**Background**

Many kitchens have piped gas and a standard worktop cut-out for a built-in hob. We need a four-burner gas hob for that opening, for household cooks who use several pans at once and clean up after every meal. Gas does the cooking; mains power may serve the ignition.

**Goals**

- Take pans of 22, 18, 18 and 14 cm together, with at least 25 mm between any pan and a knob.
- Give 3.0, 1.75, 1.75 and 1.0 kW, each within 10%. Each burner's lowest flame is at most 35% of its full flame.
- Opening the gas takes two distinct movements and at most 30 N of push. The same hand lights the burner. Closing takes one movement.
- Cooking remains possible in a power cut.
- A boil-over of 0.3 litres on either side stays on top. Whatever gets dirty round the flames lifts off without tools.

**Constraints**

- Cut-out 560 x 480 mm, in worktops 25 to 38 mm thick. The hob covers the cut edge by at least 6 mm on every side, wherever it sits in the opening.
- Nothing fixed to the hob reaches more than 80 mm below the worktop's surface.
- Mass at most 10 kg, so that one person can fit it.
- Each burner carries a 100 N pan, even if it first lands on the tip of one support.
- Natural gas at 20 mbar, through a G1/2 male inlet to ISO 228. The inlet withstands a 50 N pull on the hose. The gas side is tight at 150 mbar.
- Supply 230 V, 50 Hz, earthed.
- 50,000 hobs a year.
- The maker builds household appliances in metal. Gas joints are made and leak-tested on an open bench before they enter the casing, and final assembly is by hand with powered screwdrivers.

# The design

## Four pans and four knobs over one cut-out

I measure from the cut-out's centre, x to the right and y to the back. The top is 580 x 500 mm. The tray below it is 556 x 476 mm, so it can shift 2 mm each way in the opening, and the 10 mm overlap never falls below 8 mm.

The 3.0 kW burner stands front left at (-139, -110), the 1.0 kW burner front right at (139, -80), and the 1.75 kW burners at (±139, 118). The left pair is 228 mm apart and its pans need 200; the right pair is 198 mm apart and needs 160. Four 42 mm knobs at 57.5 mm pitch fill the front right corner. The nearest one clears the 14 cm pan by 29 mm.

| Choice | Taken | Alternative | Why it loses |
|---|---|---|---|
| Knobs | front right corner | strip across the whole front | a knob in front of the 22 cm pan pushes that pan back to y = -44 and the rear burner to y = 156, 38 mm nearer the wall |
| Burner air | from above the top, under the crown | from the cupboard, into a mixing tube | the brief promises no air supply in the cupboard |
| Pan supports | bent 5 x 9 mm steel bar, 1.6 kg | cast iron bars of 8 x 12 mm, 3.3 kg | the hob grows from 8.0 to about 9.7 kg, almost the whole allowance |
| Tap | tapered plug, half a turn | needle valve | several turns from off to full, and no fixed full-flame position |

## Keeping a boil-over on top

The supports stand in two wells 5.5 mm deep. The smaller holds about 0.45 litres with its support in place. Each burner sits on a raised seat whose top is 2.5 or 6.5 mm above the rim, so liquid leaves over the rim before it reaches a burner. A foam gasket under the control panel, hooded seals on the stems and a 2.4 mm dam round each tap opening protect the switches.

## From jet to flame

The jets are 1.25, 0.95 and 0.7 mm. At 20 mbar gas leaves at √(2 x 2000 / 0.68) = 77 m/s. With an assumed discharge coefficient of 0.85 and 37.8 MJ/m³, that gives 3.0, 1.75 and 0.95 kW.

The jet points up into the crown's throat and draws air down through the cup. The large crown has 48 flame ports, 1.2 mm wide at the foot and 1.75 mm at the top, too narrow for a flame to pass back. With the shallow slots that carry the flame between them they total about 343 mm², over a 201 mm² throat. That loads them with 3000 W / 3.43 cm² = 870 W/cm². The cap roofs the ports, and three pegs on the crown centre it.

## A tap that needs a push

At OFF a cross pin on the stem lies in a groove 2 mm deep. The knob travels 4 mm; the first 2 mm free the pin, and the end of the stroke closes the ignition switch. At 90 degrees the plug's 2.5 mm hole gives full flame. A tapering groove then reduces it until the stop at 180 degrees. Turning back needs no push, and the pin springs into its groove.

The spring's rate is 1.93 N/mm. At full push it is compressed 6.5 mm and gives 12.5 N; the switch adds about 2 N. A push on the knob's rim, 21 mm off centre, tilts the stem in its 20 mm guide; with an assumed friction of 0.15 the 15 N become 15 / (1 - 2 x 0.15 x 21 / 20) = 22 N.

At the low setting all gas passes a bypass screw with an orifice of 0.6, 0.5 or 0.4 mm. In series with the jet, the flow is a/√(a² + j²) of full, where a and j are the two areas: 22, 27 and 31%.

## A pan on one tip

A 100 N pan on a side finger's tip acts 81 mm from the finger's leg: 8100 N mm / 60 mm³ = 135 MPa, and about a third more, 180 MPa, on the inside of its 12 mm bend.

The spine between two burners also twists the crossbar under it. The tip is 77 mm out, so each half of the crossbar takes 3850 N mm of torsion, about 70 MPa in shear, besides 98 MPa in bending. Together that is about 155 MPa, against a yield of 235 when cold. The spine is notched 3 mm over the crossbar. The 6 mm left would see about 275 MPa alone, so this joint is welded all round and the crossbar fills the notch.

## Gas train and casing

A 16 x 1.5 mm rail feeds all four taps. At 7.5 kW the gas moves at 1.5 m/s in it. Tubes of 6 x 1 mm run on to the cups. The inlet elbow has a 22 mm square body in a 23 mm slot of the tray, which stops a front-to-back or twisting pull of the hose and leaves flats for a second spanner. Four clamps with jack screws grip the worktop from below.

## What each piece is made of

| Pieces | Material and process | What it asks of the shape |
|---|---|---|
| Top, control panel | stainless 304, 0.8 and 0.6 mm, drawn | one thickness, sloped walls, holes after forming |
| Tray; clamps | galvanised DX51D; drawn; progressive die | the same; holes clear of bends |
| Pan supports | S235 flat bar, bent, welded, enamelled | silicone feet fitted after firing |
| Cups, crowns, tap covers | A380, die-cast | draft, flame ports open to the pull |
| Caps | DC01, 3 mm, blanked, dished, enamelled | shallow dish |
| Tap bodies, elbow | brass CW617N, forged and machined | flat parting, stock on machined faces |
| Plugs, stems, injectors, bypass screws, tube nuts | brass C360, turned | thread reliefs, stock drills |
| Rail, collar, brackets | S235; bent tube, turned, stamped | zinc-plated after joining |
| Union nut; rail stopper, jack screws | 11SMnPb30, turned; C10C, cold-headed | no undercuts on headed pieces |
| Feed tubes | aluminium 3003-H14, CNC-bent | bend radius of 18 mm |
| Knobs | PC-ABS, moulded and plated | cored from below |
| Seals, washer; gaskets | NBR, moulded or cut; foam, die-cut | small undercuts, even thickness |
| Tap springs | stainless 304 wire, coiled | seated at both ends |

Electrodes, switches, spark generator, terminal block, cord gland, olives, pins, clips, rivet nuts and standard screws are bought.

## Bench first, casing second

1. Weld the brackets to the rail, braze in the stopper, slide on the union nut, braze in the collar, plate it.
2. Build the taps; fit injectors and electrodes to the cups.
3. Join rail, taps, elbow, tubes and cups on the bench and test for leaks.
4. Lower this train into the tray and drive its screws from below.
5. Fit and wire the electrics.
6. Screw the panel to the top, lower the top, drive its eight screws; add stem seals and knobs.
7. Lay on crowns, caps and supports. The installer adds the worktop gasket and clamps.

## Verdicts

| Target | Verdict |
|---|---|
| Pans together, 25 mm to a knob | met: 29 mm |
| Heat within 10% | not shown yet: by calculation for the jets the small burner is 5% low, on an assumed coefficient. That is within the 10%, but a jet of about 0.72 mm would bring it to 1.0 kW; all four outputs, with the losses in taps and tubes, to be tested |
| Low flame at most 35% | met by calculation: 31% at worst |
| Two movements, at most 30 N | met without flame failure valves: about 15 N before friction; an estimated 22 N when pressed off centre, to be tested; open with the valves, whose springs add to it |
| Lit by the same hand; one movement to close | met in the mechanism: the held push sparks while the turn opens the gas, and turning back shuts it; lighting to be tested |
| Works in a power cut | met, lit with a match |
| 0.3 litres held | volume met: about 0.45 litres; drips at the cups' and electrodes' holes to be tested |
| Dirty parts lift off | missed in part: caps, crowns and supports do, but the electrodes stay and are wiped in place. Before release they must lift out too, unless the buyer agrees that they and the thermocouples to come may stay. Each electrode is held by a clip under the top and wired at its tail; still to be worked out are a hold that lets go by hand and a plug-in contact for the 15 kV lead that stays dry and out of a finger's reach. |
| Cut-out, 6 mm cover | met: 8 mm at worst |
| Worktops of 25 to 38 mm | met: the jack screw's foot still clears its nut by 2 mm at 38 |
| 80 mm below the surface | met: 70 mm, at the jack screws in a 38 mm worktop |
| 10 kg | met: 8.0 kg |
| 100 N on one tip | not shown yet: about 180 MPa in a finger's bend, against 235 when cold, but 275 in the spine's notch without its weld. The yield at cooking heat and the stress in that weld are to be worked out, and the bar made deeper if either falls short; the welds to be tested |
| G1/2 inlet | met: male thread, 20.955 mm with a pitch of 1.814 mm |
| 50 N hose pull | to be tested |
| Tight at 150 mbar | to be tested, taps shut and open |
| 230 V, 50 Hz, earthed | met: the earth lead is screwed to the tray; earth continuity to the top and insulation to be tested |
| 50,000 a year | processes chosen for it; not costed |

There is no flame failure device: if a flame goes out, unburnt gas flows into the kitchen until the knob is turned back, and the hob can't be sold where the law requires one, as in the EU. Before release each tap must get a flame failure valve held open by a thermocouple, with its room in the tap and the push on the knob worked out. The model still lacks these valves and their thermocouples, and its electrodes still don't lift out.

These weak spots stay open:

- The ignition switch lies under the tap cover's screws, so the gas supply must be shut off to change it. It needs screws of its own.
- A tap comes off only with the whole gas train lifted out. The buyer must be asked whether that suits the repairers.
- Jack screws may be tightened only until the top's edge meets the worktop, and never past 0.5 N m, about 600 N each. More would crush the foam and dish the top. A drive that slips at that torque is still to be worked out.

design.py (build123d, millimetres) builds the pieces and their assembly, and ends with product, the parts list, where each made piece names the folder of its shop programs. Its other words: bodies: what moves as one, the first standing still; joins: how the copies of a body hold; joints: a tree, each at 0 in the pose drawn; flexible: thin and springy; stops: copies that meet at the end of a range; followers: pushed along until they touch; springs: their two ends; cables: drawn only; order: each copy with the way it comes from, and how far; show: about six seconds of the product at work; stands: false if it is held, hung or bolted down; mounted: what a wall, door or bench holds; carries: the load of its use; yearly: how many are made in a year; spec: the ratings, loads, sizes and flows of such a product. Part 1 of 3:

FILE: design.py
"""Built-in four-burner gas hob: push-and-turn plug taps, mains spark ignition, natural gas at 20 mbar."""
from collections import namedtuple
from math import radians, tan

from build123d import *


def run(rise, angle):
    """How far a wall that leans by this angle moves sideways."""
    return rise * tan(radians(angle))


# Heights; the hob hangs in a worktop, and the gas inlet is its lowest point
TRAY_Z, TRAY_T = 27, 0.6  # underside and thickness of the tray
FLOOR_Z = TRAY_Z + TRAY_T
WORKTOP_Z = TRAY_Z + 42
SKIRT = 9
RIM_Z = WORKTOP_Z + SKIRT
WELL = 5.5
WELL_Z = RIM_Z - WELL

# Top and control panel
WIDTH, DEPTH, CORNER = 580, 500, 12
TOP_T, PANEL_T, BUSH_L = 0.8, 0.6, 6
FOLD_R, WELL_R = 2.4, 1.6  # on the show face; the smaller one lies at the foot of a well's wall
WELL_GAP, WELL_LEAN = 6, 20  # from the frame's centre line to the well's edge; lean of the well's wall
SEAT_RUN = 11  # width of a burner seat's slope
PANEL_LEFT, PANEL_RIGHT, PANEL_FRONT, PANEL_REAR = -9.5, 272.5, -240.5, -172.5
PANEL_GASKET_W, PANEL_GASKET_OUT, PANEL_GASKET_T, PANEL_GASKET_SET = 4, 0.8, 1.5, 1  # closed-cell foam under the panel's edge; its height once squeezed
PANEL_H, PANEL_CORNER, PANEL_DRAFT = BUSH_L + PANEL_T - PANEL_GASKET_SET, 5, 5
PANEL_Z = RIM_Z + PANEL_GASKET_SET + PANEL_H
SLANT = 30  # the panel's left end and the corner of the left support
PANEL_OUTLINE = [(x, y, PANEL_CORNER) for x, y in ((PANEL_LEFT - run(PANEL_REAR - PANEL_FRONT, SLANT), PANEL_FRONT), (PANEL_RIGHT, PANEL_FRONT),
                                                   (PANEL_RIGHT, PANEL_REAR), (PANEL_LEFT, PANEL_REAR))]
KNOB_X, KNOB_Y, KNOB_PITCH = 34.5, -200, 57.5
TAP_XS = [KNOB_X + i * KNOB_PITCH for i in range(4)]
FULL, SIMMER = 90, 180  # knob angles
SCALE_R, SCALE_WIDE, SCALE_NARROW, SCALE_ARCS = 29.5, 2.5, 0.8, [(82, 40), (100, 166)]  # knob angles at each arc's wide and narrow end
TICK_W, MARK_DEPTH, TICKS = 1.2, 0.15, [(FULL, 27, 33), (SIMMER, 28, 33), (0, 22, 25)]  # knob angle, inner and outer radius
TAP_WINDOW, WINDOW_Y, SEAL_HOLE = 41, KNOB_Y - 3, 30  # in the top and in the panel
DAM_D, DAM_H = 50, 2.4  # round each window, behind the panel's gasket
BUSHES = [Pos(x, y, RIM_Z) for x in (-6, (TAP_XS[1] + TAP_XS[2]) / 2, 250) for y in (-226, -186)]

# Fasteners and their holes
M3_CLEAR, M4_CLEAR, M4_CORE, LEAD_IN = 3.4, 4.5, 3.3, 0.5
TAPPING_CLEAR, TAPPING_PILOT, PILOT_DEPTH = 4, 2.8, 14
RIVET_NUT_D, RIVET_NUT_L, RIVET_NUT_HEAD = 6, 8, 0.8
E_GROOVE, E_CLIP_T, E_CLIP_ROOM = 5, 0.7, 0.75  # on stems and electrodes, to DIN 6799
DRILL_POINT, HEX_LAND = 31, 0.2  # lean of a 118 degree drill's lip; a hexagon's chamfer starts this far inside its flats

# Burners of 3.0, 1.75 and 1.0 kW that simmer at 0.7, 0.5 and 0.3
Burner = namedtuple("Burner", "cap dish crown seat rise bore throat ports jet bypass")
RAPID = Burner(cap=99, dish=58, crown=92, seat=135, rise=12, bore=44, throat=16, ports=48, jet=1.25, bypass=0.6)
SEMI = Burner(cap=74, dish=39, crown=70, seat=112, rise=8, bore=32, throat=13, ports=28, jet=0.95, bypass=0.5)
AUX = Burner(cap=52, dish=22, crown=48, seat=90, rise=8, bore=23, throat=10, ports=16, jet=0.7, bypass=0.4)
BURNER_X, REAR_Y, RAPID_Y, AUX_Y = 139, 118, -110, -80
BURNERS = [(SEMI, -BURNER_X, REAR_Y), (RAPID, -BURNER_X, RAPID_Y), (AUX, BURNER_X, AUX_Y), (SEMI, BURNER_X, REAR_Y)]  # in the knobs' order
SIZES = [size for size, x, y in BURNERS]
AIR_GAP, CROWN_TOP = 2.5, 16.5  # above the seat
CAP_T, CAP_EDGE, DISH_DEPTH, DISH_RUN, DISH_R = 3, 0.7, 2.5, 0.9, 0.3
CAP_PLAY, PEG_TOP_D, PEG_FOOT_D, PEG_GAP = 0.4, 2.4, 3.4, 0.3  # three pegs stand round the dish's steep wall and end just under the cap
CROWN_WALL, TEETH_IN, TEETH_W, MIXER_END, FLARE = 2.5, 2.2, 4, -12, 3  # the throat flares into the gap under the dish
PORT_W, PORT_H, CARRY_W, CARRY_H, PORT_DRAFT = 1.2, 4.5, 1.2, 0.6, 3.5  # flame ports, too narrow for a flame to pass, and carry-over slots
DECK_Z, CAST_R = 11.2, 0.6  # floor of the crown's chamber; inside radius of the die castings
CUP_H, CUP_WALL, CUP_DRAFT, COLLAR_H = 44, 2, 2, 3
FLANGE_W, FLANGE_T, GATE_PAD = 2.8, 3, 10
CUP_EARS, EAR_OUT, EAR_W, EAR_H, EAR_CLEAR = (135, 315), 6.5, 10.5, 8, 5  # angles and sizes of the screw flanges; their holes in the top
CUP_PORT_Z, CUP_PORT_OUT, CUP_SOCKET, GALLERY_D = 8.5, 19, 18, 3.5
CUP_SCREW_X, FLOOR_DRILLED, FLOOR_TAPPED = -7.5, 8, 6.8
CUP_PEG_D, CUP_PEG_L, CUP_PEG_IN, CUP_PEG_HOLE = 4, 2.5, 3, 4.2  # two pegs key each cup to the tray
ELECTRODE_D, ELECTRODE_OUT, ELECTRODE_SEAT, ELECTRODE_HOLE, ELECTRODE_TAIL = 6, 4.2, 6.2, 9, -20  # behind each crown and clear of it
SPARK_Z = 12.5  # the pin's tip, 3.2 from the bare crown and 4 below the cap
BOW_D, BOW_T, BOW_FREE, BOW_FITTED = 10, 0.15, 1.6, 1  # a light bowed washer draws the electrode onto the cup's arm with about 7 N
ELECTRODE_CLIP_Z = -FLANGE_T - BOW_FITTED - E_CLIP_T
JET_THREAD, JET_PITCH, JET_AF, JET_HEAD, JET_SHANK, JET_RELIEF = 6, 0.75, 7, 5, 8, 1.3  # M6 x 0.75 injector
JET_BORE, JET_LAND, JET_SEAT_Z, JET_CORE, JET_DRILLED, JET_TAPPED = 3, 2, 19, 5.2, 13, 9.2

# Pan supports of round-edged flat steel, standing on edge
BAR_W, BAR_H, BAR_R = 5, 9, 1.5
FRAME_HALF, FRAME_Y = 125, 222
SHORT_FRAME_Y, FRAME_CUT = -164, 59  # far enough from the panel for the wall of the well
FRAME_R, FRAME_TIGHT_R, FINGER_R = 25, 6, 12
FOOT_H, FOOT_W, FOOT_L, FOOT_LIP, BUTT_GAP = 2, 4.4, 14, 0.4, 0.2
FOOT_PEG_D, FOOT_PEG_L, FOOT_HOLE, FOOT_HOLE_DEPTH = 2.6, 3, 2.5, 4.5  # deeper than the peg, as enamel narrows it
FRAME_Z = WELL_Z + FOOT_H + BAR_H / 2
FINGER_Z = WELL_Z + 44
FINGER_TIP, FINGER_DROP = 37, FINGER_Z - WELL_Z - FOOT_H  # from the burner's centre; from the bar's centre line to the leg's end
NOTCH_DEPTH, NOTCH_R = 3, 1  # each crossbar is raised into a notch in its spine
CROSSBAR_Y = (REAR_Y + RAPID_Y) / 2
LEG_IN = (BAR_W + BAR_H) / 2  # legs are welded to the inside of the frame
SIDE_REACH, REAR_REACH = FRAME_HALF - LEG_IN, FRAME_Y - REAR_Y - LEG_IN
FRONT_REACH, SHORT_REACH = FRAME_Y + RAPID_Y - LEG_IN, AUX_Y - SHORT_FRAME_Y - LEG_IN
LONG_SPINE, SHORT_SPINE = (REAR_Y - y - 2 * FINGER_TIP for y in (RAPID_Y, AUX_Y))
NOTCH_X = REAR_Y - FINGER_TIP - CROSSBAR_Y
INNER, OUTER = BURNER_X - FRAME_HALF, BURNER_X + FRAME_HALF
LEFT_FRAME = [(-INNER, FRAME_Y, FRAME_TIGHT_R), (-OUTER, FRAME_Y, FRAME_R), (-OUTER, -FRAME_Y, FRAME_R),  # corners: x, y, radius
              (-INNER - run(FRAME_CUT, SLANT), -FRAME_Y, FRAME_TIGHT_R), (-INNER, FRAME_CUT - FRAME_Y, FRAME_TIGHT_R)]
RIGHT_FRAME = [(INNER, SHORT_FRAME_Y, FRAME_TIGHT_R), (OUTER, SHORT_FRAME_Y, FRAME_R), (OUTER, FRAME_Y, FRAME_R), (INNER, FRAME_Y, FRAME_TIGHT_R)]
FOOT_TIGHT, FOOT_WIDE = (r + FOOT_L / 2 + 1 for r in (FRAME_TIGHT_R, FRAME_R))  # a foot beside each corner, so that no pan rocks its support
FOOT_MIDDLE = CROSSBAR_Y - FOOT_L  # and one under each long side, clear of the butt weld
LEFT_FEET = [*[Pos(-INNER, y) for y in (LEFT_FRAME[4][1] + FOOT_TIGHT, FOOT_MIDDLE, FRAME_Y - FOOT_TIGHT)],
             *[Pos(-OUTER, y) for y in (FOOT_WIDE - FRAME_Y, FOOT_MIDDLE, FRAME_Y - FOOT_WIDE)], Pos(LEFT_FRAME[3][0] - FOOT_TIGHT, -FRAME_Y) * Rot(0, 0, 90)]
RIGHT_FEET = [Pos(x, y) for x, inset in ((INNER, FOOT_TIGHT), (OUTER, FOOT_WIDE)) for y in (SHORT_FRAME_Y + inset, FOOT_MIDDLE, FRAME_Y - inset)]

# Rail, union and inlet
RAIL_D, RAIL_WALL, RAIL_R, RAIL_HOLE = 16, 1.5, 32, 5.4
BRACKET_T, BRACKET_W, BRACKET_L, BRACKET_R = 3, 20, 44, 3
BRACKET_SCREW, BRACKET_CLEAR = 14, 5  # from the rail's axis, clear of the weld; the tray's hole takes up the scatter of the welded rail
RAIL_Z = FLOOR_Z + BRACKET_T + RAIL_D / 2
RAIL_START, RAIL_SIDE, RAIL_REAR, RAIL_END = -25, 250, 195, 180
RAIL_PATH = [(RAIL_START, KNOB_Y, 0), (RAIL_SIDE, KNOB_Y, 0), (RAIL_SIDE, RAIL_REAR, 0), (RAIL_END, RAIL_REAR, 0)]
SPIGOT_D, SPIGOT_L = RAIL_D - 2 * RAIL_WALL - 0.25, 6  # brazing gap off the spigot
STOPPER_T, RAIL_COLLAR_D, RAIL_COLLAR_T, INLET_BORE = 2.5, 18.4, 4, 9
WASHER_D, WASHER_BORE, WASHER_T, WASHER_RECESS = 16, 12, 2, 1.6  # the washer lies in the collar, whose rim the nut draws hard against the elbow
G_HALF, G_PITCH, G_CORE, G_LENGTH, G_CHAMFER = 20.955, 1.814, 19.15, 12, 1.3  # G1/2 to ISO 228
ELBOW_LEG, ELBOW_NECK, ELBOW_AF, ELBOW_FLATS = 30, 17, 22, 10  # the square body stands this far below the tray, for the installer's second spanner
FORGE_STOCK, FORGE_DRAFT = 1.5, 3.5
ELBOW_LEGS = [(Rot(0, 90, 0), ELBOW_LEG), (Rot(180, 0, 0), RAIL_Z)]  # toward the union, and down through the tray
ELBOW_DEPTHS = [ELBOW_LEG - 3, RAIL_Z + 3]
UNION_AF, UNION_HOLE, UNION_LIP, UNION_DEPTH, UNION_THREAD = 24, RAIL_D + 0.5, 2.5, 13, 10.2
ELBOW_X = RAIL_END - RAIL_COLLAR_T - ELBOW_LEG

# Tap, with heights from the rail's axis
TAP_TOP, TAP_R, TAP_MOUTH = 36.5, 10, 39
SADDLE_Z, SADDLE_SCREW_Y, SADDLE_DRILLED, SADDLE_TAPPED = 3.5, 15, 8.7, 7.5
DOWEL_D, DOWEL_BORE, DOWEL_L, DOWEL_SEAT = 5, 4, 8, 11.7  # the gas rises through a hollow dowel that keys the tap to the rail
GROOVE_R, GROOVE_W, GROOVE_Z, TAP_SEAL_W, TAP_SEAL_TOP, TAP_SEAL_KEY = 4.6, 2.5, 10.5, 1.6, 11.25, 7.5
CONE_LOW, CONE_HIGH, CONE_D, CONE_TAPER, CHAMBER_D = 12.5, 27, 11, 1 / 5, 16
OUTLET_Z, MAIN_Z, MAIN_D, BYPASS_Z, BYPASS_D = 18.5, 17.2, 3, 21, 2
PLUG_LOW, PLUG_TOP, PLUG_NECK, PLUG_BORE, PLUG_BORE_TOP, SPRING_Z = 13.2, 36, 10, 5, 21.3, 22.5
PUSH, LOCK_DEPTH = 4, 2  # stroke and depth of the OFF groove
PLUG_HOLE, SLIT_Z, SLIT_W, SLIT_FLOOR = 2.5, 20.5, 1, 2
VEE_Z, VEE_R, VEE_OFFSET, VEE_TOWARD = MAIN_Z + 0.8, 4.3, 1, 225  # the metering groove's root is a circle, set off toward this knob angle
VEE_START, VEE_SWEEP, VEE_CUTTER, VEE_FLANK = 95, 75, 6, 60  # about that circle's centre; the dovetail cutter's diameter and angle
STEM_D, STEM_PLAY, STEM_LOW, STEM_TOP, STEM_FLAT, FLAT_L = 6, 0.06, 32.5, 73.5, 4.5, 14.5  # 6 x 4.5 D-shaft
STEM_NOSE_D, STEM_NOSE_L, POCKET_D, POCKET_Z = 3.8, 2, 5.8, 27.5  # the spring's seats on the stem and in the plug
PIN_D, PIN_L, PIN_SLOT, PIN_GRIP, LOCK_W = 2.5, 10, 2.7, 0.03, 2.9  # the pin is larger than its reamed hole by its grip
PIN_Y, PIN_Z = -2.4, TAP_TOP - PIN_D / 2  # a stop in the jig sets the pin's tail, which may stray 0.3 either way
CHAMBER_Z = TAP_TOP - PIN_D - PUSH  # the push ends on this floor, so that the hand can't wedge the plug
SLOT_Z = CHAMBER_Z - 0.6
SPRING_D, SPRING_WIRE, SPRING_COILS, SPRING_FREE = 5.5, 0.6, 5, 12.5
COVER_T, COVER_SCREW_X, LUG_W, NECK_D, NECK_H, STOP_H = 2, 12.5, 7, 9, 12, 6.1  # neck and plug guide the greased stem over 16 to 20
CLIP_Z = TAP_TOP + NECK_H + PUSH + 0.5  # the E-clip that works the switch
SWITCH_H, SWITCH_PLATE, BUTTON_D, BUTTON_H, BUTTON_TRAVEL = 4, 0.8, 12, 9.5, 1.5
SWITCH_W, SWITCH_TABS, SWITCH_TAB_Z = 18, (-14, -18), -6
GATE_Y, GATE_D, GATE_THREAD, GATE_PITCH, GATE_HEAD, GATE_MOUTH = 13, 2.2, 4, 0.5, 5, 5.6  # bypass screw and its bores
GATE_FLOOR, GATE_TOP, GATE_PLAY, GATE_SLOT = 19.8, 36, 0.1, 1
GATE_TIP, GATE_NECK, GATE_CROSS_D, GATE_CROSS_Z = 1.6, 2.8, 1, 21
GATE_TAPPED_Z, GATE_THREAD_Z, GATE_HEAD_Z, GATE_SHOULDER_Z = 23.2, 23.6, 30, 31
GATE_CORE = GATE_THREAD - GATE_PITCH
GATE_TIP_Z = GATE_FLOOR - run((GATE_CORE - GATE_TIP) / 2, DRILL_POINT)
ORING_Z, ORING_GROOVE_D, ORING_GROOVE_W = 32.6, 3.5, 1.5  # a cord of 1 is squeezed by a quarter
BYPASS_START, BYPASS_END = -10.5, GATE_Y - 1  # the port is drilled from a pad in front, across the cone, into the screw's bore
BALL_D, BALL_SEAT, BALL_IN = 2.5, 3, 2.4  # a ball, pressed to a step, shuts its mouth; depth of the seat and of the ball's centre

# Feed tubes and their M10 x 1 compression ports
TUBE_D, TUBE_WALL, TUBE_R, TUBE_IN = 6, 1, 18, 17.5
NUT_THREAD, NUT_PITCH, NUT_AF, NUT_SHANK, NUT_HEAD = 10, 1, 12, 13, 4
NUT_CHAMFER, NUT_RELIEF_D, NUT_RELIEF = 0.6, 8.6, 2
BOSS_D, PORT_TAPPED, PORT_DRILLED, SOCKET_D, SOCKET_DEPTH = 15, 11.5, 13, 6.1, 20
OLIVE_D, OLIVE_END, OLIVE_L, OLIVE_ANGLE = 8, 6.4, 6, 60  # port and nut have the olive's cone
OLIVE_FLANK, OLIVE_APEX = (run(d / 2, 90 - OLIVE_ANGLE / 2) for d in (OLIVE_D - OLIVE_END, OLIVE_D))
OLIVE_SEAT = PORT_DRILLED + OLIVE_FLANK
NUT_IN = OLIVE_SEAT - OLIVE_L + OLIVE_FLANK
TUBE_TURNS = [(-20, [(-50, REAR_Y)]), (-133, [(55, RAPID_Y)]), (-125, [(214, -128), (214, AUX_Y)]), (60, [(211, REAR_Y)])]  # y of the first bend; later corners

# Tray and what is screwed to it; it fits the standard 560 x 480 cut-out
TRAY_W, TRAY_D, TRAY_FRONT, LEDGE_W, LEDGE_D = 556, 476, -216, 575, 495
GASKET_W, GASKET_T, GASKET_SET, GASKET_IN, GASKET_BUTT = 5, 5, 3.4, 4.5, 1  # soft foam strip; its height once clamped; squeeze of its ends
LONG_GASKET, SHORT_GASKET = LEDGE_W - 2 * GASKET_IN - GASKET_W + GASKET_BUTT, LEDGE_D - 2 * GASKET_IN + GASKET_W
PAD_LEAN, RIB_YS = 60, (-25, 35)
VENTS, VENT_D = [(x, y) for x in range(-30, 31, 15) for y in (-90, -75, 90, 105)], 4
INLET_SLOT = ELBOW_AF + 1  # holds the elbow's flats against a pull on the hose
SPANNER_X, SPANNER_W, SPANNER_L = RAIL_END - (UNION_DEPTH - UNION_LIP) / 2, 10.5, 64  # a cross slot admits a spanner to the union nut, but no finger
INLET_HALF = [(ELBOW_X - 14, INLET_SLOT / 2, 2), (SPANNER_X - SPANNER_W / 2, INLET_SLOT / 2, 1), (SPANNER_X - SPANNER_W / 2, SPANNER_L / 2, 2),
              (SPANNER_X + SPANNER_W / 2, SPANNER_L / 2, 2), (SPANNER_X + SPANNER_W / 2, INLET_SLOT / 2, 1), (RAIL_END + 13, INLET_SLOT / 2, 2)]
INLET_WINDOW = [(x, RAIL_REAR + side * y, r) for side in (-1, 1) for x, y, r in INLET_HALF[::-side]]  # corners: x, y, radius
Strap = namedtuple("Strap", "thickness start end path holes")  # from start to end along x; centre line: y, z, radius; holes: x, y, diameter
STRAP_T, STRAP_W, STRAP_END = 1.2, 20, 20
STRAP_R, STRAP_HUG, STRAP_OUT = 1.5 * STRAP_T, 7 + STRAP_T / 2, (RAIL_D + STRAP_T) / 2  # on the strip's centre line
STRAP_EAR_Z = SADDLE_Z - 0.5 - STRAP_T / 2  # the ears stop short of the tap, so that the screws squeeze the rail
TAP_CLAMP = Strap(STRAP_T, -STRAP_W / 2, STRAP_W / 2,
                  [(-STRAP_END, STRAP_EAR_Z), (-STRAP_OUT, STRAP_EAR_Z, STRAP_R), (-STRAP_OUT, -STRAP_OUT, STRAP_HUG),
                   (STRAP_OUT, -STRAP_OUT, STRAP_HUG), (STRAP_OUT, STRAP_EAR_Z, STRAP_R), (STRAP_END, STRAP_EAR_Z)],
                  [(0, side * SADDLE_SCREW_Y, M4_CLEAR) for side in (-1, 1)])
CLAMP_X, CLAMP_Y, CLAMP_TAIL, CLAMP_END = 267, 85, 60, 8  # each worktop clamp is a channel on two screws
CLAMP_T, CLAMP_H, CLAMP_SIDE = 2, 10, 10
JACK_OUT, JACK_L, JACK_FOOT_D, JACK_FOOT_T, JACK_FOOT_EDGE, JACK_SLOT_W, JACK_SLOT_DEPTH = 20, 30, 12, 2, 0.3, 0.8, 1.4
WORKTOP_T = 22  # the jack screws take worktops of 20 to 40
WORKTOP_CLAMP = Strap(CLAMP_T, -CLAMP_TAIL - CLAMP_END, JACK_OUT + CLAMP_END,
                      [(-CLAMP_SIDE, -CLAMP_H), *[(side * CLAMP_SIDE, -CLAMP_T / 2, 1.5 * CLAMP_T) for side in (-1, 1)], (CLAMP_SIDE, -CLAMP_H)],
                      [(-CLAMP_TAIL, 0, M4_CLEAR), (0, 0, M4_CLEAR), (JACK_OUT, 0, RIVET_NUT_D)])
ELECTRICS_X, GENERATOR_Y, BLOCK_Y, GLAND_Y, EARTH_Y = -222, 5, 160, 205, 110
GENERATOR_W, GENERATOR_SCREWS, OUTLET_PITCH, OUTLET_L, OUTLET_H = 30, 66, 13, 8, 14

BLOCK_W, BLOCK_SCREWS, POLE_PITCH, POLE_H, GLAND_D = 20, 38, 10, 8, 12

# Knob and its seal
KNOB_D, KNOB_H, KNOB_DISC, KNOB_DRAFT, GRIP_W, GRIP_DRAFT, GRIP_FILLET = 42, 21, 7, 5, 9, 5, 4
KNOB_WALL, HUB_DEPTH, HUB_DRAFT, INSERT_T = 2, 14, 0.6, 0.4
HUB_Z = KNOB_H - KNOB_WALL - HUB_DEPTH  # the hub ends above the knob's rim, to clear the stem's guide and seal
KNOB_Z = STEM_TOP - HUB_DEPTH - HUB_Z

SEAL_T, SEAL_LIP, SEAL_RISE, SEAL_CREST, SEAL_GRIP = 1.2, 2.5, 8, 14, 0.3

# Places
SEATS = [Pos(x, y, WELL_Z + size.rise) for size, x, y in BURNERS]
CUPS = [seat * Pos(0, 0, -TOP_T - CUP_H) for seat in SEATS]
TOP_SCREWS = [seat * Rot(0, 0, a) * Pos(size.bore / 2 + EAR_OUT, 0) for seat, size in zip(SEATS, SIZES) for a in CUP_EARS]
ELECTRODES = [seat * Pos(0, size.crown / 2 + ELECTRODE_OUT, -TOP_T) for seat, size in zip(SEATS, SIZES)]
CUP_SCREWS = [cup * Pos(CUP_SCREW_X, 0, -TRAY_T) for cup in CUPS]
CUP_PEGS = [cup * Pos(0, side * (size.bore / 2 - CUP_PEG_IN)) for cup, size in zip(CUPS, SIZES) for side in (-1, 1)]
TAPS = [Pos(x, KNOB_Y, RAIL_Z) for x in TAP_XS]
TAP_PORT = Pos(0, TAP_MOUTH, OUTLET_Z) * Rot(-90, 0, 0)
BALL_PORT = Pos(0, BYPASS_START, BYPASS_Z) * Rot(90, 0, 0)
CUP_PORT = {size: Pos(size.bore / 2 + CUP_PORT_OUT, 0, CUP_PORT_Z) * Rot(0, 90, 0) for size in (RAPID, SEMI, AUX)}
PORTS = [tap * TAP_PORT for tap in TAPS] + [cup * CUP_PORT[size] for cup, size in zip(CUPS, SIZES)]
SWITCHES = [tap * Pos(0, 0, TAP_TOP + COVER_T) for tap in TAPS]
GATES = [tap * Pos(0, GATE_Y) for tap in TAPS]
RAIL_RESTS = [Pos(0, KNOB_Y), *[Pos(RAIL_SIDE, y) * Rot(0, 0, 90) for y in (-150, 150)], Pos(RAIL_END + 26, RAIL_REAR)]
BRACKETS = [rest * Pos(0, BRACKET_SCREW, FLOOR_Z) for rest in RAIL_RESTS]
CLAMPS = [Rot(0, 0, a) * Pos(CLAMP_X, y, TRAY_Z - RIVET_NUT_HEAD) for a in (180, 0) for y in (-CLAMP_Y, CLAMP_Y)]
CLAMP_SCREWS, JACKS = ([place * Pos(x, 0) for place in CLAMPS for x in xs] for xs in ((0, -CLAMP_TAIL), (JACK_OUT,)))
GENERATOR, BLOCK, GLAND, EARTH = (Pos(ELECTRICS_X, y, FLOOR_Z) for y in (GENERATOR_Y, BLOCK_Y, GLAND_Y, EARTH_Y))
EARTH_TAG = EARTH * Pos(0, 0, RIVET_NUT_HEAD)  # on the head of a rivet nut of its own, whose knurl bites into the tray
MAINS_PLUG = Pos(-60, GLAND_Y - 40, 7)
UNIT_SCREWS = [GENERATOR * Pos(0, s * GENERATOR_SCREWS / 2) for s in (-1, 1)] + [BLOCK * Pos(s * BLOCK_SCREWS / 2, 0) for s in (-1, 1)]


def holes(places, d, origin_z):
    return [(place.position - (0, 0, origin_z), d) for place in places]


# Pierced holes: centre and diameter
TOP_HOLES = ([hole for seat, size in zip(SEATS, SIZES) for hole in holes([seat], size.bore + 2 * CUP_WALL + 1.4, RIM_Z)]
             + holes(TOP_SCREWS, EAR_CLEAR, RIM_Z) + holes(BUSHES, M4_CLEAR, RIM_Z) + holes(ELECTRODES, ELECTRODE_HOLE, RIM_Z)
             + [(Vector(x, WINDOW_Y, DAM_H), TAP_WINDOW) for x in TAP_XS])
PANEL_HOLES = [(Vector(x, KNOB_Y, PANEL_H), SEAL_HOLE) for x in TAP_XS]
TRAY_HOLES = (holes(CUP_SCREWS, M4_CLEAR, TRAY_Z) + holes(BRACKETS, BRACKET_CLEAR, TRAY_Z) + holes(UNIT_SCREWS, TAPPING_CLEAR, TRAY_Z)
              + holes(CUP_PEGS, CUP_PEG_HOLE, TRAY_Z) + holes(CLAMP_SCREWS + [EARTH], RIVET_NUT_D, TRAY_Z) + holes([GLAND], GLAND_D + 0.3, TRAY_Z)
              + [(Vector(vent), VENT_D) for vent in VENTS])

UP, DOWN = (Align.CENTER, Align.CENTER, Align.MIN), (Align.CENTER, Align.CENTER, Align.MAX)


# ---- Sketches and features that several pieces share

def profile(*points):
    """Half section (radius, height) to revolve about z."""
    return Plane.XZ * Face(Wire.make_polygon(points))


def rounded(corners, grow=0):
    """Outline through corners (x, y, radius), grown all round."""
    with BuildSketch() as outline:
        with BuildLine():
            FilletPolyline([c[:2] for c in corners], radius=[c[2] for c in corners], close=True)
        make_face()
        if grow:
            offset(amount=grow)
    return outline.sketch


def punches(pierced):
    """Cylinders for a list of pierced holes."""
    return [Solid.make_cylinder(d / 2, 120, Plane(centre - (0, 0, 60))) for centre, d in pierced]


def drilled(d, depth, thread=0, tapped=0):
    """A drilled hole from z = 0 downward, with its point and, if given, its thread."""
    with BuildPart() as hole:
        revolve(profile((0, 0), (d / 2, 0), (d / 2, -depth), (0, -depth - run(d / 2, DRILL_POINT))))
        if thread:
            Cylinder(thread / 2, tapped, align=DOWN)
    return hole.part


def hex_head(across_flats, height):
    """A hexagon on z = 0, with its top corners turned off at 30 degrees."""
    with BuildPart() as head:
        with BuildSketch():
            RegularPolygon(across_flats / 2, 6, major_radius=False)
        extrude(amount=height)
        land = across_flats / 2 - HEX_LAND
        revolve(profile((land, height), (land + 3, height), (land + 3, height - run(3, 30))), mode=Mode.SUBTRACT)
    return head.part


def tube_port():
    """M10 x 1 port with a cone seat for the olive."""
    with BuildPart() as port:
        Cylinder(NUT_THREAD / 2, PORT_TAPPED, align=DOWN)
        Cylinder((NUT_THREAD - NUT_PITCH) / 2, PORT_DRILLED, align=DOWN)
        with Locations((0, 0, -PORT_DRILLED)):
            Cone(0, OLIVE_D / 2, OLIVE_APEX, align=DOWN)
    return port.part


def d_shape(grow=0):
    """Section of the flatted stem."""
    with BuildSketch() as section:
        Circle((STEM_D - STEM_PLAY) / 2 + grow)
        with Locations((0, STEM_D / 2 - STEM_FLAT - grow)):
            Rectangle(2 * STEM_D, STEM_D, align=(Align.CENTER, Align.MAX), mode=Mode.SUBTRACT)
    return section.sketch


def cone_r(z):
    """Radius of the tap's cone."""
    return (CONE_D - (CONE_HIGH - z) * CONE_TAPER) / 2  # both cones are ground last; the maker laps them as a pair, then greases plug and stem


# ---- Pressings

def top_form():
    """The solid under the top's show face; z = 0 on the rim."""
    with BuildPart() as form:
        with BuildSketch():
            RectangleRounded(WIDTH, DEPTH, CORNER)
        extrude(amount=-SKIRT)
        for frame in (LEFT_FRAME, RIGHT_FRAME):
            with BuildSketch(Plane.XY.offset(-WELL)):
                add(rounded(frame, WELL_GAP - run(WELL, WELL_LEAN)))
            well = extrude(amount=WELL, mode=Mode.PRIVATE).solid()
            add(well.draft(well.faces().filter_by(Plane.XY, reverse=True), Plane.XY.offset(-WELL), -WELL_LEAN), mode=Mode.SUBTRACT)
        fillet(form.edges().filter_by_position(Axis.Z, -WELL - 0.1, -WELL + 0.1), WELL_R)
        for size, x, y in BURNERS:
            with Locations((x, y, -WELL)):
                Cone(size.seat / 2, size.seat / 2 - SEAT_RUN, size.rise, align=UP)
        with Locations([(x, WINDOW_Y) for x in TAP_XS]):
            Cone(DAM_D / 2, DAM_D / 2 - DAM_H, DAM_H, align=UP)
        fillet([edge for edge in form.edges() if edge.is_closed or abs(edge.center().Z) < 0.1], FOLD_R)
    return form.part


def make_top():
    with BuildPart() as top:
        add(top_form())
        offset(amount=-TOP_T, openings=top.faces().sort_by(Axis.Z)[0])
        add(punches(TOP_HOLES), mode=Mode.SUBTRACT)
    return top.part


def panel_form():
    with BuildPart() as form:
        extrude(rounded(PANEL_OUTLINE), amount=PANEL_H, taper=PANEL_DRAFT)
        fillet(form.edges().group_by(Axis.Z)[-1], FOLD_R)
    return form.part


def panel_marks():
    """The scale of each knob: two arcs that widen toward full flame, and a tick where the flame symbols are printed."""
    with BuildSketch() as dial:
        for wide, narrow in SCALE_ARCS:
            stations = ((wide, SCALE_WIDE), ((wide + narrow) / 2, (SCALE_WIDE + SCALE_NARROW) / 2), (narrow, SCALE_NARROW))
            with BuildLine():
                inner, outer = (ThreePointArc([Vector(0, SCALE_R + side * width / 2).rotate(Axis.Z, angle) for angle, width in stations]) for side in (-1, 1))
                Line(inner @ 0, outer @ 0)
                Line(inner @ 1, outer @ 1)
            make_face()
        for angle, start, end in TICKS:
            with Locations(Rot(0, 0, angle) * Pos(0, (start + end) / 2)):
                Rectangle(TICK_W, end - start)
    return [Solid.extrude(Pos(x, KNOB_Y, PANEL_H) * face, (0, 0, -MARK_DEPTH)) for x in TAP_XS for face in dial.faces()]


def make_panel():
    with BuildPart() as panel:
        add(panel_form())
        offset(amount=-PANEL_T, openings=panel.faces().sort_by(Axis.Z)[0])
        add(punches(PANEL_HOLES) + panel_marks(), mode=Mode.SUBTRACT)
    return panel.part


def make_panel_gasket():
    with BuildPart() as gasket:
        extrude(rounded(PANEL_OUTLINE, PANEL_GASKET_OUT) - rounded(PANEL_OUTLINE, PANEL_GASKET_OUT - PANEL_GASKET_W), amount=PANEL_GASKET_T)
    return gasket.part


def tray_form():
    """The solid inside the tray's outer face: a tub with a sloping front, a ledge for the gasket and a lip that carries the top."""
    ledge, lip = WORKTOP_Z + GASKET_SET - TRAY_Z, RIM_Z - TOP_T - TRAY_Z
    with BuildPart() as form:
        with BuildSketch(Plane.YZ):
            Polygon((TRAY_FRONT, 0), (TRAY_D / 2, 0), (TRAY_D / 2, ledge), (-TRAY_D / 2, ledge))
        extrude(amount=TRAY_W / 2, both=True)
        fillet(form.edges().group_by(Axis.Z)[1], 20)
        fillet(form.edges().group_by(Axis.Z)[0], 6)
        with BuildSketch(Plane.XY.offset(ledge)):
            RectangleRounded(LEDGE_W, LEDGE_D, CORNER - (WIDTH - LEDGE_W) / 2)
        extrude(amount=lip - ledge)
        fillet(form.edges().filter_by_position(Axis.Z, ledge - 0.1, ledge + 0.1), 2)
        for cup, (size, x, y) in zip(CUPS, BURNERS):
            pad, height = size.bore / 2 + 5, cup.position.Z - FLOOR_Z
            with Locations((x, y)):
                Cone(pad + run(height, PAD_LEAN), pad, height, align=UP, mode=Mode.SUBTRACT)
            fillet(form.edges(Select.LAST).filter_by(GeomType.CIRCLE), 3)
        with BuildSketch():
            with Locations([(0, y) for y in RIB_YS]):
                SlotOverall(360, 12)
        extrude(amount=1.8, taper=PAD_LEAN, mode=Mode.SUBTRACT)
        fillet(form.edges(Select.LAST).filter_by(Plane.XY), 3)
    return form.part


def make_tray():
    with BuildPart() as tray:
        add(tray_form())
        offset(amount=-TRAY_T, openings=tray.faces().sort_by(Axis.Z)[-1])
        add(punches(TRAY_HOLES), mode=Mode.SUBTRACT)
        extrude(rounded(INLET_WINDOW), amount=2, both=True, mode=Mode.SUBTRACT)
    return tray.part


def make_strap(size):
    """A tap clamp or a worktop clamp."""
    with BuildPart() as strap:
        with BuildSketch(Plane.YZ.offset(size.start)):
            with BuildLine():
                FilletPolyline([p[:2] for p in size.path], radius=[p[2] for p in size.path[1:-1]])
            trace(line_width=size.thickness)
        extrude(amount=size.end - size.start, dir=(1, 0, 0))
        add(punches([(Vector(x, y), d) for x, y, d in size.holes]), mode=Mode.SUBTRACT)
    return strap.part


def make_jack_screw():
    """Its flat foot bears under the worktop, and it is driven by the slot in its lower end."""
    with BuildPart() as screw:
        Cylinder(JACK_FOOT_D / 2, JACK_FOOT_T, align=UP)
        chamfer(screw.edges().filter_by(GeomType.CIRCLE), JACK_FOOT_EDGE)
        Cylinder(2, JACK_L, align=DOWN)
        with Locations((0, 0, -JACK_L)):
            Box(JACK_FOOT_D, JACK_SLOT_W, JACK_SLOT_DEPTH, align=UP, mode=Mode.SUBTRACT)
    return screw.part


def make_bracket():
    """Tapped M4 in its middle, so that it fits either way round and either side up."""
    with BuildPart() as bracket:
        with BuildSketch():
            RectangleRounded(BRACKET_W, BRACKET_L, BRACKET_R)
        extrude(amount=BRACKET_T)
        Hole(2)
    return bracket.part


def make_gasket(length):
    with BuildPart() as gasket:
        Box(length, GASKET_W, GASKET_T, align=UP)
    return gasket.part


# ---- Pan supports

def bent_bar(points, radii, across):
    """Flat bar along a bent line; across is the way its thin side points at the start."""
    with BuildPart() as bar:
        with BuildLine() as path:
            FilletPolyline(points, radius=radii)
        with BuildSketch(Plane(points[0], x_dir=across, z_dir=Vector(points[1]) - Vector(points[0]))):
            RectangleRounded(BAR_W, BAR_H, BAR_R)
        sweep(path=path.wire())
    return bar.part


def frame_path(corners):
    """The ends meet behind the crossbar's inner leg."""
    x, way = corners[0][0], BUTT_GAP / 2 * (1 if corners[0][1] > 0 else -1)  # a butt weld closes this gap
    return [(x, CROSSBAR_Y + way, 0), *[(*c[:2], 0) for c in corners], (x, CROSSBAR_Y - way, 0)], [c[2] for c in corners]


def finger_path(reach):
    return [(FINGER_TIP, 0, 0), (reach, 0, 0), (reach, 0, -FINGER_DROP)], [FINGER_R]


def crossbar_path():
    top = NOTCH_DEPTH - BAR_H
    return [(-SIDE_REACH, 0, -FINGER_DROP), (-SIDE_REACH, 0, top), (SIDE_REACH, 0, top), (SIDE_REACH, 0, -FINGER_DROP)], [FINGER_R] * 2


def make_frame(corners, feet):
    with BuildPart() as frame:
        add(bent_bar(*frame_path(corners), across=(1, 0, 0)))
        with Locations([foot * Pos(0, 0, -BAR_H / 2) * Rot(180, 0, 0) for foot in feet]):
            add(drilled(FOOT_HOLE, FOOT_HOLE_DEPTH), mode=Mode.SUBTRACT)
    return frame.part


def make_finger(reach):
    return bent_bar(*finger_path(reach), across=(0, 1, 0))


def make_crossbar():
    return bent_bar(*crossbar_path(), across=(0, 1, 0))


def make_spine(length):
    with BuildPart() as spine:
        with BuildSketch(Plane.YZ):
            RectangleRounded(BAR_W, BAR_H, BAR_R)
        extrude(amount=length)
        with BuildSketch(Plane.XZ):
            with Locations((NOTCH_X, NOTCH_DEPTH - BAR_H)):
                RectangleRounded(BAR_W, BAR_H, NOTCH_R)
        extrude(amount=BAR_W, both=True, mode=Mode.SUBTRACT)
    return spine.part


def make_foot():
    """An oblong pad whose lips keep it in line with the frame; a barb holds the peg in the frame's hole."""
    peg = FOOT_PEG_D / 2
    with BuildPart() as foot:
        with BuildSketch(Plane.XY.offset(-FOOT_H)):
            RectangleRounded(FOOT_W, FOOT_L, 1)
        extrude(amount=FOOT_H + FOOT_LIP)
        fillet(foot.edges().group_by(Axis.Z)[0], 0.5)
        with BuildSketch(Plane.XZ):
            RectangleRounded(BAR_W, BAR_H, BAR_R, align=(Align.CENTER, Align.MIN))
        extrude(amount=FOOT_L, both=True, mode=Mode.SUBTRACT)
        revolve(profile((0, -1), (peg, -1), (peg, 1.2), (peg - 0.15, 1.7), (peg + 0.15, 1.7), (peg / 2, FOOT_PEG_L), (0, FOOT_PEG_L)))
    return foot.part


# ---- Burners

def cap_sheet(size, diameter):
    """z = 0 is the face that roofs the flame ports; the dish stands out below, and its 70 degree wall keeps the cap between the crown's pegs."""
    dish, middle = size.dish / 2, CAP_T / 2
    with BuildPart() as sheet:
        with BuildSketch(Plane.XZ):
            with BuildLine():
                FilletPolyline((0, middle - DISH_DEPTH), (dish, middle - DISH_DEPTH), (dish + DISH_RUN, middle), (diameter / 2, middle), radius=middle + DISH_R)
            trace(line_width=CAP_T)
        revolve()
    return sheet.part


def make_cap(size):
    with BuildPart() as cap:
        add(cap_sheet(size, size.cap))
        fillet(cap.edges().group_by(Axis.Z)[-1].sort_by(SortBy.LENGTH)[-1], CAP_EDGE)
    return cap.part

def make_crown(size, stock=0):
    """z = 0 on the burner seat. Air passes under the skirt and between the three feet into the cup. As cast, the teeth have stock for facing."""
    r, throat, bore, under = size.crown / 2, size.throat / 2, size.bore / 2, DECK_Z - CROWN_WALL
    teeth, waist, rest = r - TEETH_IN, DECK_Z - FLARE, COLLAR_H - TOP_T
    root, low = throat + 1.2, MIXER_END + 1
    nose = max(bore - run(rest - low, 28), root + 2)
    with BuildPart() as foot:  # a rib that rests on the cup's collar; its long sloping nose leads the crown into the cup
        with BuildSketch(Plane.XZ):
            Polygon((root, under), (root, low), (nose, low), (bore - 0.5, rest - 1.5), (bore - 0.3, rest), (bore + CUP_WALL, rest), (bore + CUP_WALL + 2, under))
        extrude(amount=2, both=True)
        with BuildSketch(Plane.YZ):
            Polygon((-0.75, low), (0.75, low), (1.4, under), (-1.4, under))
        extrude(amount=r, mode=Mode.INTERSECT)
    with BuildPart() as crown:
        revolve(profile((throat + FLARE, DECK_Z), (throat, waist), (throat + run(waist - MIXER_END, 2), MIXER_END), (throat + 2.3, MIXER_END), (throat + 3.1, under),
                        (r - 3, under), (r - 2.5, AIR_GAP + 1), (r - 1.5, AIR_GAP), (r - 0.3, AIR_GAP), (r, DECK_Z)))
        with PolarLocations(0, 3, 15):
            add(foot.part)
        fillet(crown.edges().filter_by(Plane.XY).filter_by_position(Axis.Z, under - 0.1, under + 0.1) + crown.edges(Select.NEW), CAST_R)
        revolve(profile((teeth, DECK_Z), (teeth - 0.4, CROWN_TOP + stock), (teeth - TEETH_W + 0.4, CROWN_TOP + stock), (teeth - TEETH_W, DECK_Z)))
        fillet(crown.edges(Select.LAST).group_by(Axis.Z)[0], CAST_R)
        with Locations((0, 0, DECK_Z)), PolarLocations((size.dish + DISH_RUN + CAP_T + PEG_TOP_D) / 2 + CAP_PLAY, 3, 75):
            Cone(PEG_FOOT_D / 2, PEG_TOP_D / 2, CROWN_TOP - DECK_Z - PEG_GAP, align=UP)
        fillet(crown.edges(Select.LAST).group_by(Axis.Z)[0], CAST_R)
        for width, depth, start in ((PORT_W, PORT_H, 90), (CARRY_W, CARRY_H, 90 + 180 / size.ports)):
            with BuildSketch(Plane.YZ.offset(teeth - TEETH_W - 1)) as port:
                with Locations((0, CROWN_TOP - depth)):
                    Trapezoid(width + 2 * run(depth + 1, PORT_DRAFT), depth + 1, 90 + PORT_DRAFT, align=(Align.CENTER, Align.MIN))
                fillet(port.vertices().group_by(Axis.Y)[0], 0.5)
            notch = extrude(amount=TEETH_W + 2, mode=Mode.PRIVATE)
            with PolarLocations(0, size.ports, start):
                add(notch, mode=Mode.SUBTRACT)
    return crown.part


def cup_casting(size):
    """z = 0 on the tray's pad; the inlet points along x and the electrode's arm along y."""
    bore, mouth, arm = size.bore / 2, CUP_PORT[size].position.X, size.crown / 2 + ELECTRODE_OUT
    wall, lean, top = bore + CUP_WALL, run(CUP_H, CUP_DRAFT), CUP_H + COLLAR_H
    with BuildPart() as room:  # the mixing chamber, less the gallery's hump and the injector's boss
        revolve(profile((0, CUP_WALL), (bore - lean, CUP_WALL), (bore, top), (0, top)))
        with BuildSketch(Plane.YZ) as hump:
            Trapezoid(8.6, CUP_PORT_Z + 3.5, 87, align=(Align.CENTER, Align.MIN))
            fillet(hump.vertices().group_by(Axis.Y)[-1], 2.5)
        extrude(amount=wall, both=True, mode=Mode.SUBTRACT)
        Cone(6.4, 5.4, JET_SEAT_Z, align=UP, mode=Mode.SUBTRACT)
        fillet(room.edges().group_by(Axis.Z)[0], 1.2)
    with BuildPart() as cup:
        revolve(profile((0, 0), (wall - lean, 0), (wall, CUP_H), (wall - 0.2, top), (0, top)))
        with BuildSketch(Plane.XY.offset(CUP_H)) as flange:
            Circle(wall + FLANGE_W)
            with Locations((0, arm / 2)):
                SlotCenterToCenter(arm, ELECTRODE_HOLE + 1.5, rotation=90)
            Rectangle(wall + FLANGE_W + 2, GATE_PAD, align=(Align.MAX, Align.CENTER))
        extrude(-flange.sketch.face(), amount=FLANGE_T, taper=1.5)
        fillet(cup.edges().filter_by(lambda edge: edge.is_closed).sort_by(Axis.Z)[1:3], CAST_R)
        with Locations((0, 0, CUP_H)), PolarLocations(bore + EAR_OUT, 2, CUP_EARS[0]):
            Cone(EAR_W / 2 - 0.3, EAR_W / 2, EAR_H, align=DOWN)
        with Locations(CUP_PORT[size]):
            Cone(BOSS_D / 2 + 0.3, BOSS_D / 2 - 0.4, mouth - bore + 5, align=DOWN)
        fillet(cup.edges(Select.NEW), CAST_R)
        add(room.part, mode=Mode.SUBTRACT)
        with PolarLocations(bore - CUP_PEG_IN, 2, 90):
            Cone(CUP_PEG_D / 2 - 0.2, CUP_PEG_D / 2, CUP_PEG_L, align=DOWN)
    return cup.part


def make_cup(size):
    with BuildPart() as cup:
        add(cup_casting(size))
        with Locations(CUP_PORT[size]):
            add([tube_port(), drilled(SOCKET_D, CUP_SOCKET), drilled(GALLERY_D, CUP_PORT[size].position.X)], mode=Mode.SUBTRACT)
        with Locations((0, 0, JET_SEAT_Z)):
            add(drilled(JET_CORE, JET_DRILLED, JET_THREAD, JET_TAPPED), mode=Mode.SUBTRACT)
        with Locations([Rot(0, 0, a) * Pos(size.bore / 2 + EAR_OUT, 0, CUP_H) for a in CUP_EARS]):
            Hole(2, EAR_H + 1)
        with Locations((0, size.crown / 2 + ELECTRODE_OUT, CUP_H)):
            Hole(ELECTRODE_SEAT / 2, EAR_H)
        with Locations(Pos(CUP_SCREW_X, 0) * Rot(180, 0, 0)):
            add(drilled(M4_CORE, FLOOR_DRILLED, 4, FLOOR_TAPPED), mode=Mode.SUBTRACT)
    return cup.part


def make_injector(size):
    r, core = JET_THREAD / 2, JET_THREAD / 2 - LEAD_IN
    with BuildPart() as injector:
        add(hex_head(JET_AF, JET_HEAD))
        revolve(profile((0, 0), (core, 0), (core, -JET_RELIEF), (r, -JET_RELIEF), (r, LEAD_IN - JET_SHANK), (core, -JET_SHANK), (0, -JET_SHANK)))
        with Locations(Pos(0, 0, -JET_SHANK) * Rot(180, 0, 0)):
            add(drilled(JET_BORE, JET_SHANK + JET_HEAD - JET_LAND), mode=Mode.SUBTRACT)
        Hole(size.jet / 2)
    return injector.part


# ---- Taps

def tap_forging():
    """Parted on the plane x = 0, with drafted stock on the top, the saddle and the outlet's mouth."""
    top, low, mouth = TAP_TOP + FORGE_STOCK, SADDLE_Z - FORGE_STOCK, TAP_MOUTH + FORGE_STOCK
    with BuildPart() as body:
        revolve(profile((0, 0), (7.5, 0), (8.5, MAIN_Z), (TAP_R, CONE_HIGH - 2), (TAP_R, top + 1), (0, top + 1)))
        with Locations(Pos(0, 0, OUTLET_Z) * Rot(-90, 0, 0)):
            Cylinder(BOSS_D / 2, mouth + 1, align=UP)
        for y0, y1, z0, z1, half in ((-SADDLE_SCREW_Y - 5, SADDLE_SCREW_Y + 5, 0, 12, 5.5),  # saddle
                                     (0, GATE_Y + 5, OUTLET_Z, top + 3, 5),  # boss of the bypass screw
                                     (BYPASS_START, 0, BYPASS_Z - 4.5, top + 3, 3.5),  # pad of the bypass port
                                     (-4.5, 4.5, CONE_HIGH + 1, top + 3, COVER_SCREW_X + LUG_W / 2)):  # lugs of the cover screws
            with BuildSketch(Plane.YZ):
                with Locations((y0, z0)):
                    RectangleRounded(y1 - y0, z1 - z0, 2.5, align=Align.MIN)
            extrude(amount=half, both=True, taper=FORGE_DRAFT)
        with BuildSketch(Plane.YZ):
            with Locations((0, (top + low) / 2)):
                Rectangle(2 * mouth, top - low)
        extrude(amount=2 * TAP_R, both=True, taper=FORGE_DRAFT, mode=Mode.INTERSECT)
    return body.part


def make_tap_body():
    with BuildPart() as body:
        add(tap_forging())
        with Locations((0, 0, SADDLE_Z)):
            Box(2 * TAP_MOUTH, 2 * TAP_MOUTH, TAP_TOP - SADDLE_Z, align=UP, mode=Mode.INTERSECT)
        Cylinder(RAIL_D / 2, 4 * TAP_R, rotation=(0, 90, 0), mode=Mode.SUBTRACT)
        revolve(profile((0, 0), (DOWEL_D / 2, 0), (DOWEL_D / 2, DOWEL_SEAT), (DOWEL_BORE / 2, DOWEL_SEAT), (DOWEL_BORE / 2, CONE_LOW), (cone_r(CONE_LOW), CONE_LOW),
                        (cone_r(CHAMBER_Z), CHAMBER_Z), (CHAMBER_D / 2, CHAMBER_Z), (CHAMBER_D / 2, TAP_TOP), (0, TAP_TOP)), mode=Mode.SUBTRACT)
        add(make_ring(2 * GROOVE_R + GROOVE_W, 2 * GROOVE_R - GROOVE_W, GROOVE_Z), mode=Mode.SUBTRACT)
        with Locations((GROOVE_R + TAP_R / 2, 0)):
            Box(TAP_R, GROOVE_W, GROOVE_Z, align=UP, mode=Mode.SUBTRACT)  # for the seal's key
        with Locations(TAP_PORT):
            add(tube_port(), mode=Mode.SUBTRACT)
            Cylinder(SOCKET_D / 2, SOCKET_DEPTH, align=DOWN, mode=Mode.SUBTRACT)
        with Locations(Pos(0, 0, MAIN_Z) * Rot(-90, 0, 0)):
            Cylinder(MAIN_D / 2, TAP_MOUTH, align=UP, mode=Mode.SUBTRACT)
        with Locations(BALL_PORT):
            add([drilled(BALL_D - PIN_GRIP, BALL_SEAT), drilled(BYPASS_D, BYPASS_END - BYPASS_START)], mode=Mode.SUBTRACT)
        with Locations((0, GATE_Y, TAP_TOP)):
            Hole(GATE_HEAD / 2, TAP_TOP - GATE_HEAD_Z)
            add(drilled(GATE_CORE, TAP_TOP - GATE_FLOOR, GATE_THREAD, TAP_TOP - GATE_TAPPED_Z), mode=Mode.SUBTRACT)  # its cone is the screw's seat
            Hole(GATE_D / 2, TAP_TOP - MAIN_Z)  # from the seat down into the main port
            Cone(GATE_MOUTH / 2 - run(1, 30), GATE_MOUTH / 2, 1, align=DOWN, mode=Mode.SUBTRACT)  # lead-in for the O-ring
        with Locations([(s * COVER_SCREW_X, 0, TAP_TOP) for s in (-1, 1)]):
            Hole(1.5, TAP_TOP - CONE_HIGH)
        with Locations([Pos(0, s * SADDLE_SCREW_Y, SADDLE_Z) * Rot(180, 0, 0) for s in (-1, 1)]):
            add(drilled(M4_CORE, SADDLE_DRILLED, 4, SADDLE_TAPPED), mode=Mode.SUBTRACT)
    return body.part


def on_plug(angle):
    """The way that faces the outlet once the knob has turned so far, as +y."""
    return Rot(0, 0, -angle)


def vee_groove():
    """Runs on from the plug's hole and fades to nothing just before simmer, so that the flame falls steadily."""
    r, height = VEE_CUTTER / 2, run(VEE_CUTTER / 4, VEE_FLANK)
    with BuildPart() as groove:
        revolve(profile((VEE_R, 0), (VEE_R + r / 2, 0), (VEE_R + r / 2, -height)), axis=-Axis.Z, revolution_arc=VEE_SWEEP)
        with Locations((VEE_R + r, 0)):
            Cone(r / 2, r, height, align=DOWN)  # where the cutter enters
    return Pos((on_plug(VEE_TOWARD) * Pos(0, VEE_OFFSET, VEE_Z)).position) * on_plug(VEE_START - 90) * groove.part


def make_tap_plug():
    """At OFF."""
    with BuildPart() as plug:
        revolve(profile((0, PLUG_BORE_TOP), (PLUG_BORE / 2, PLUG_BORE_TOP), (PLUG_BORE / 2, PLUG_LOW), (cone_r(PLUG_LOW), PLUG_LOW), (CONE_D / 2, CONE_HIGH),
                        (PLUG_NECK / 2, CONE_HIGH + 1), (PLUG_NECK / 2, PLUG_TOP), (STEM_D / 2, PLUG_TOP), (STEM_D / 2, POCKET_Z),
                        (POCKET_D / 2, POCKET_Z), (POCKET_D / 2, SPRING_Z), (0, SPRING_Z)))
        with Locations(on_plug(FULL) * Pos(0, 0, MAIN_Z) * Rot(-90, 0, 0)):
            Cylinder(PLUG_HOLE / 2, CONE_D, align=UP, mode=Mode.SUBTRACT)
        add(vee_groove(), mode=Mode.SUBTRACT)
        with Locations(on_plug((FULL + SIMMER) / 2) * Pos(0, SLIT_FLOOR + CONE_D / 2, SLIT_Z)):
            Box(CONE_D, CONE_D, SLIT_W, mode=Mode.SUBTRACT)  # feeds the bypass from full flame to simmer
        with Locations((0, PLUG_NECK / 2, SLOT_Z)):
            Box(PIN_SLOT, PLUG_NECK, PLUG_TOP, align=UP, mode=Mode.SUBTRACT)  # the cross pin drives here
    return plug.part


def make_tap_stem():
    r, nose = (STEM_D - STEM_PLAY) / 2, STEM_LOW - STEM_NOSE_L
    with BuildPart() as stem:
        revolve(profile((0, nose), (STEM_NOSE_D / 2, nose), (STEM_NOSE_D / 2, STEM_LOW), (r, STEM_LOW), (r, STEM_TOP), (0, STEM_TOP)))
        chamfer(stem.edges().group_by(Axis.Z)[-1], LEAD_IN)
        with Locations((0, 0, CLIP_Z)):
            add(make_ring(STEM_D + 1, E_GROOVE, E_CLIP_ROOM), mode=Mode.SUBTRACT)
        with Locations((0, -STEM_FLAT, STEM_TOP)):
            Box(STEM_D, STEM_D, FLAT_L, align=DOWN, mode=Mode.SUBTRACT)
        with Locations((0, 0, PIN_Z)):
            Cylinder((PIN_D - PIN_GRIP) / 2, 2 * STEM_D, rotation=(90, 0, 0), mode=Mode.SUBTRACT)
    return stem.part
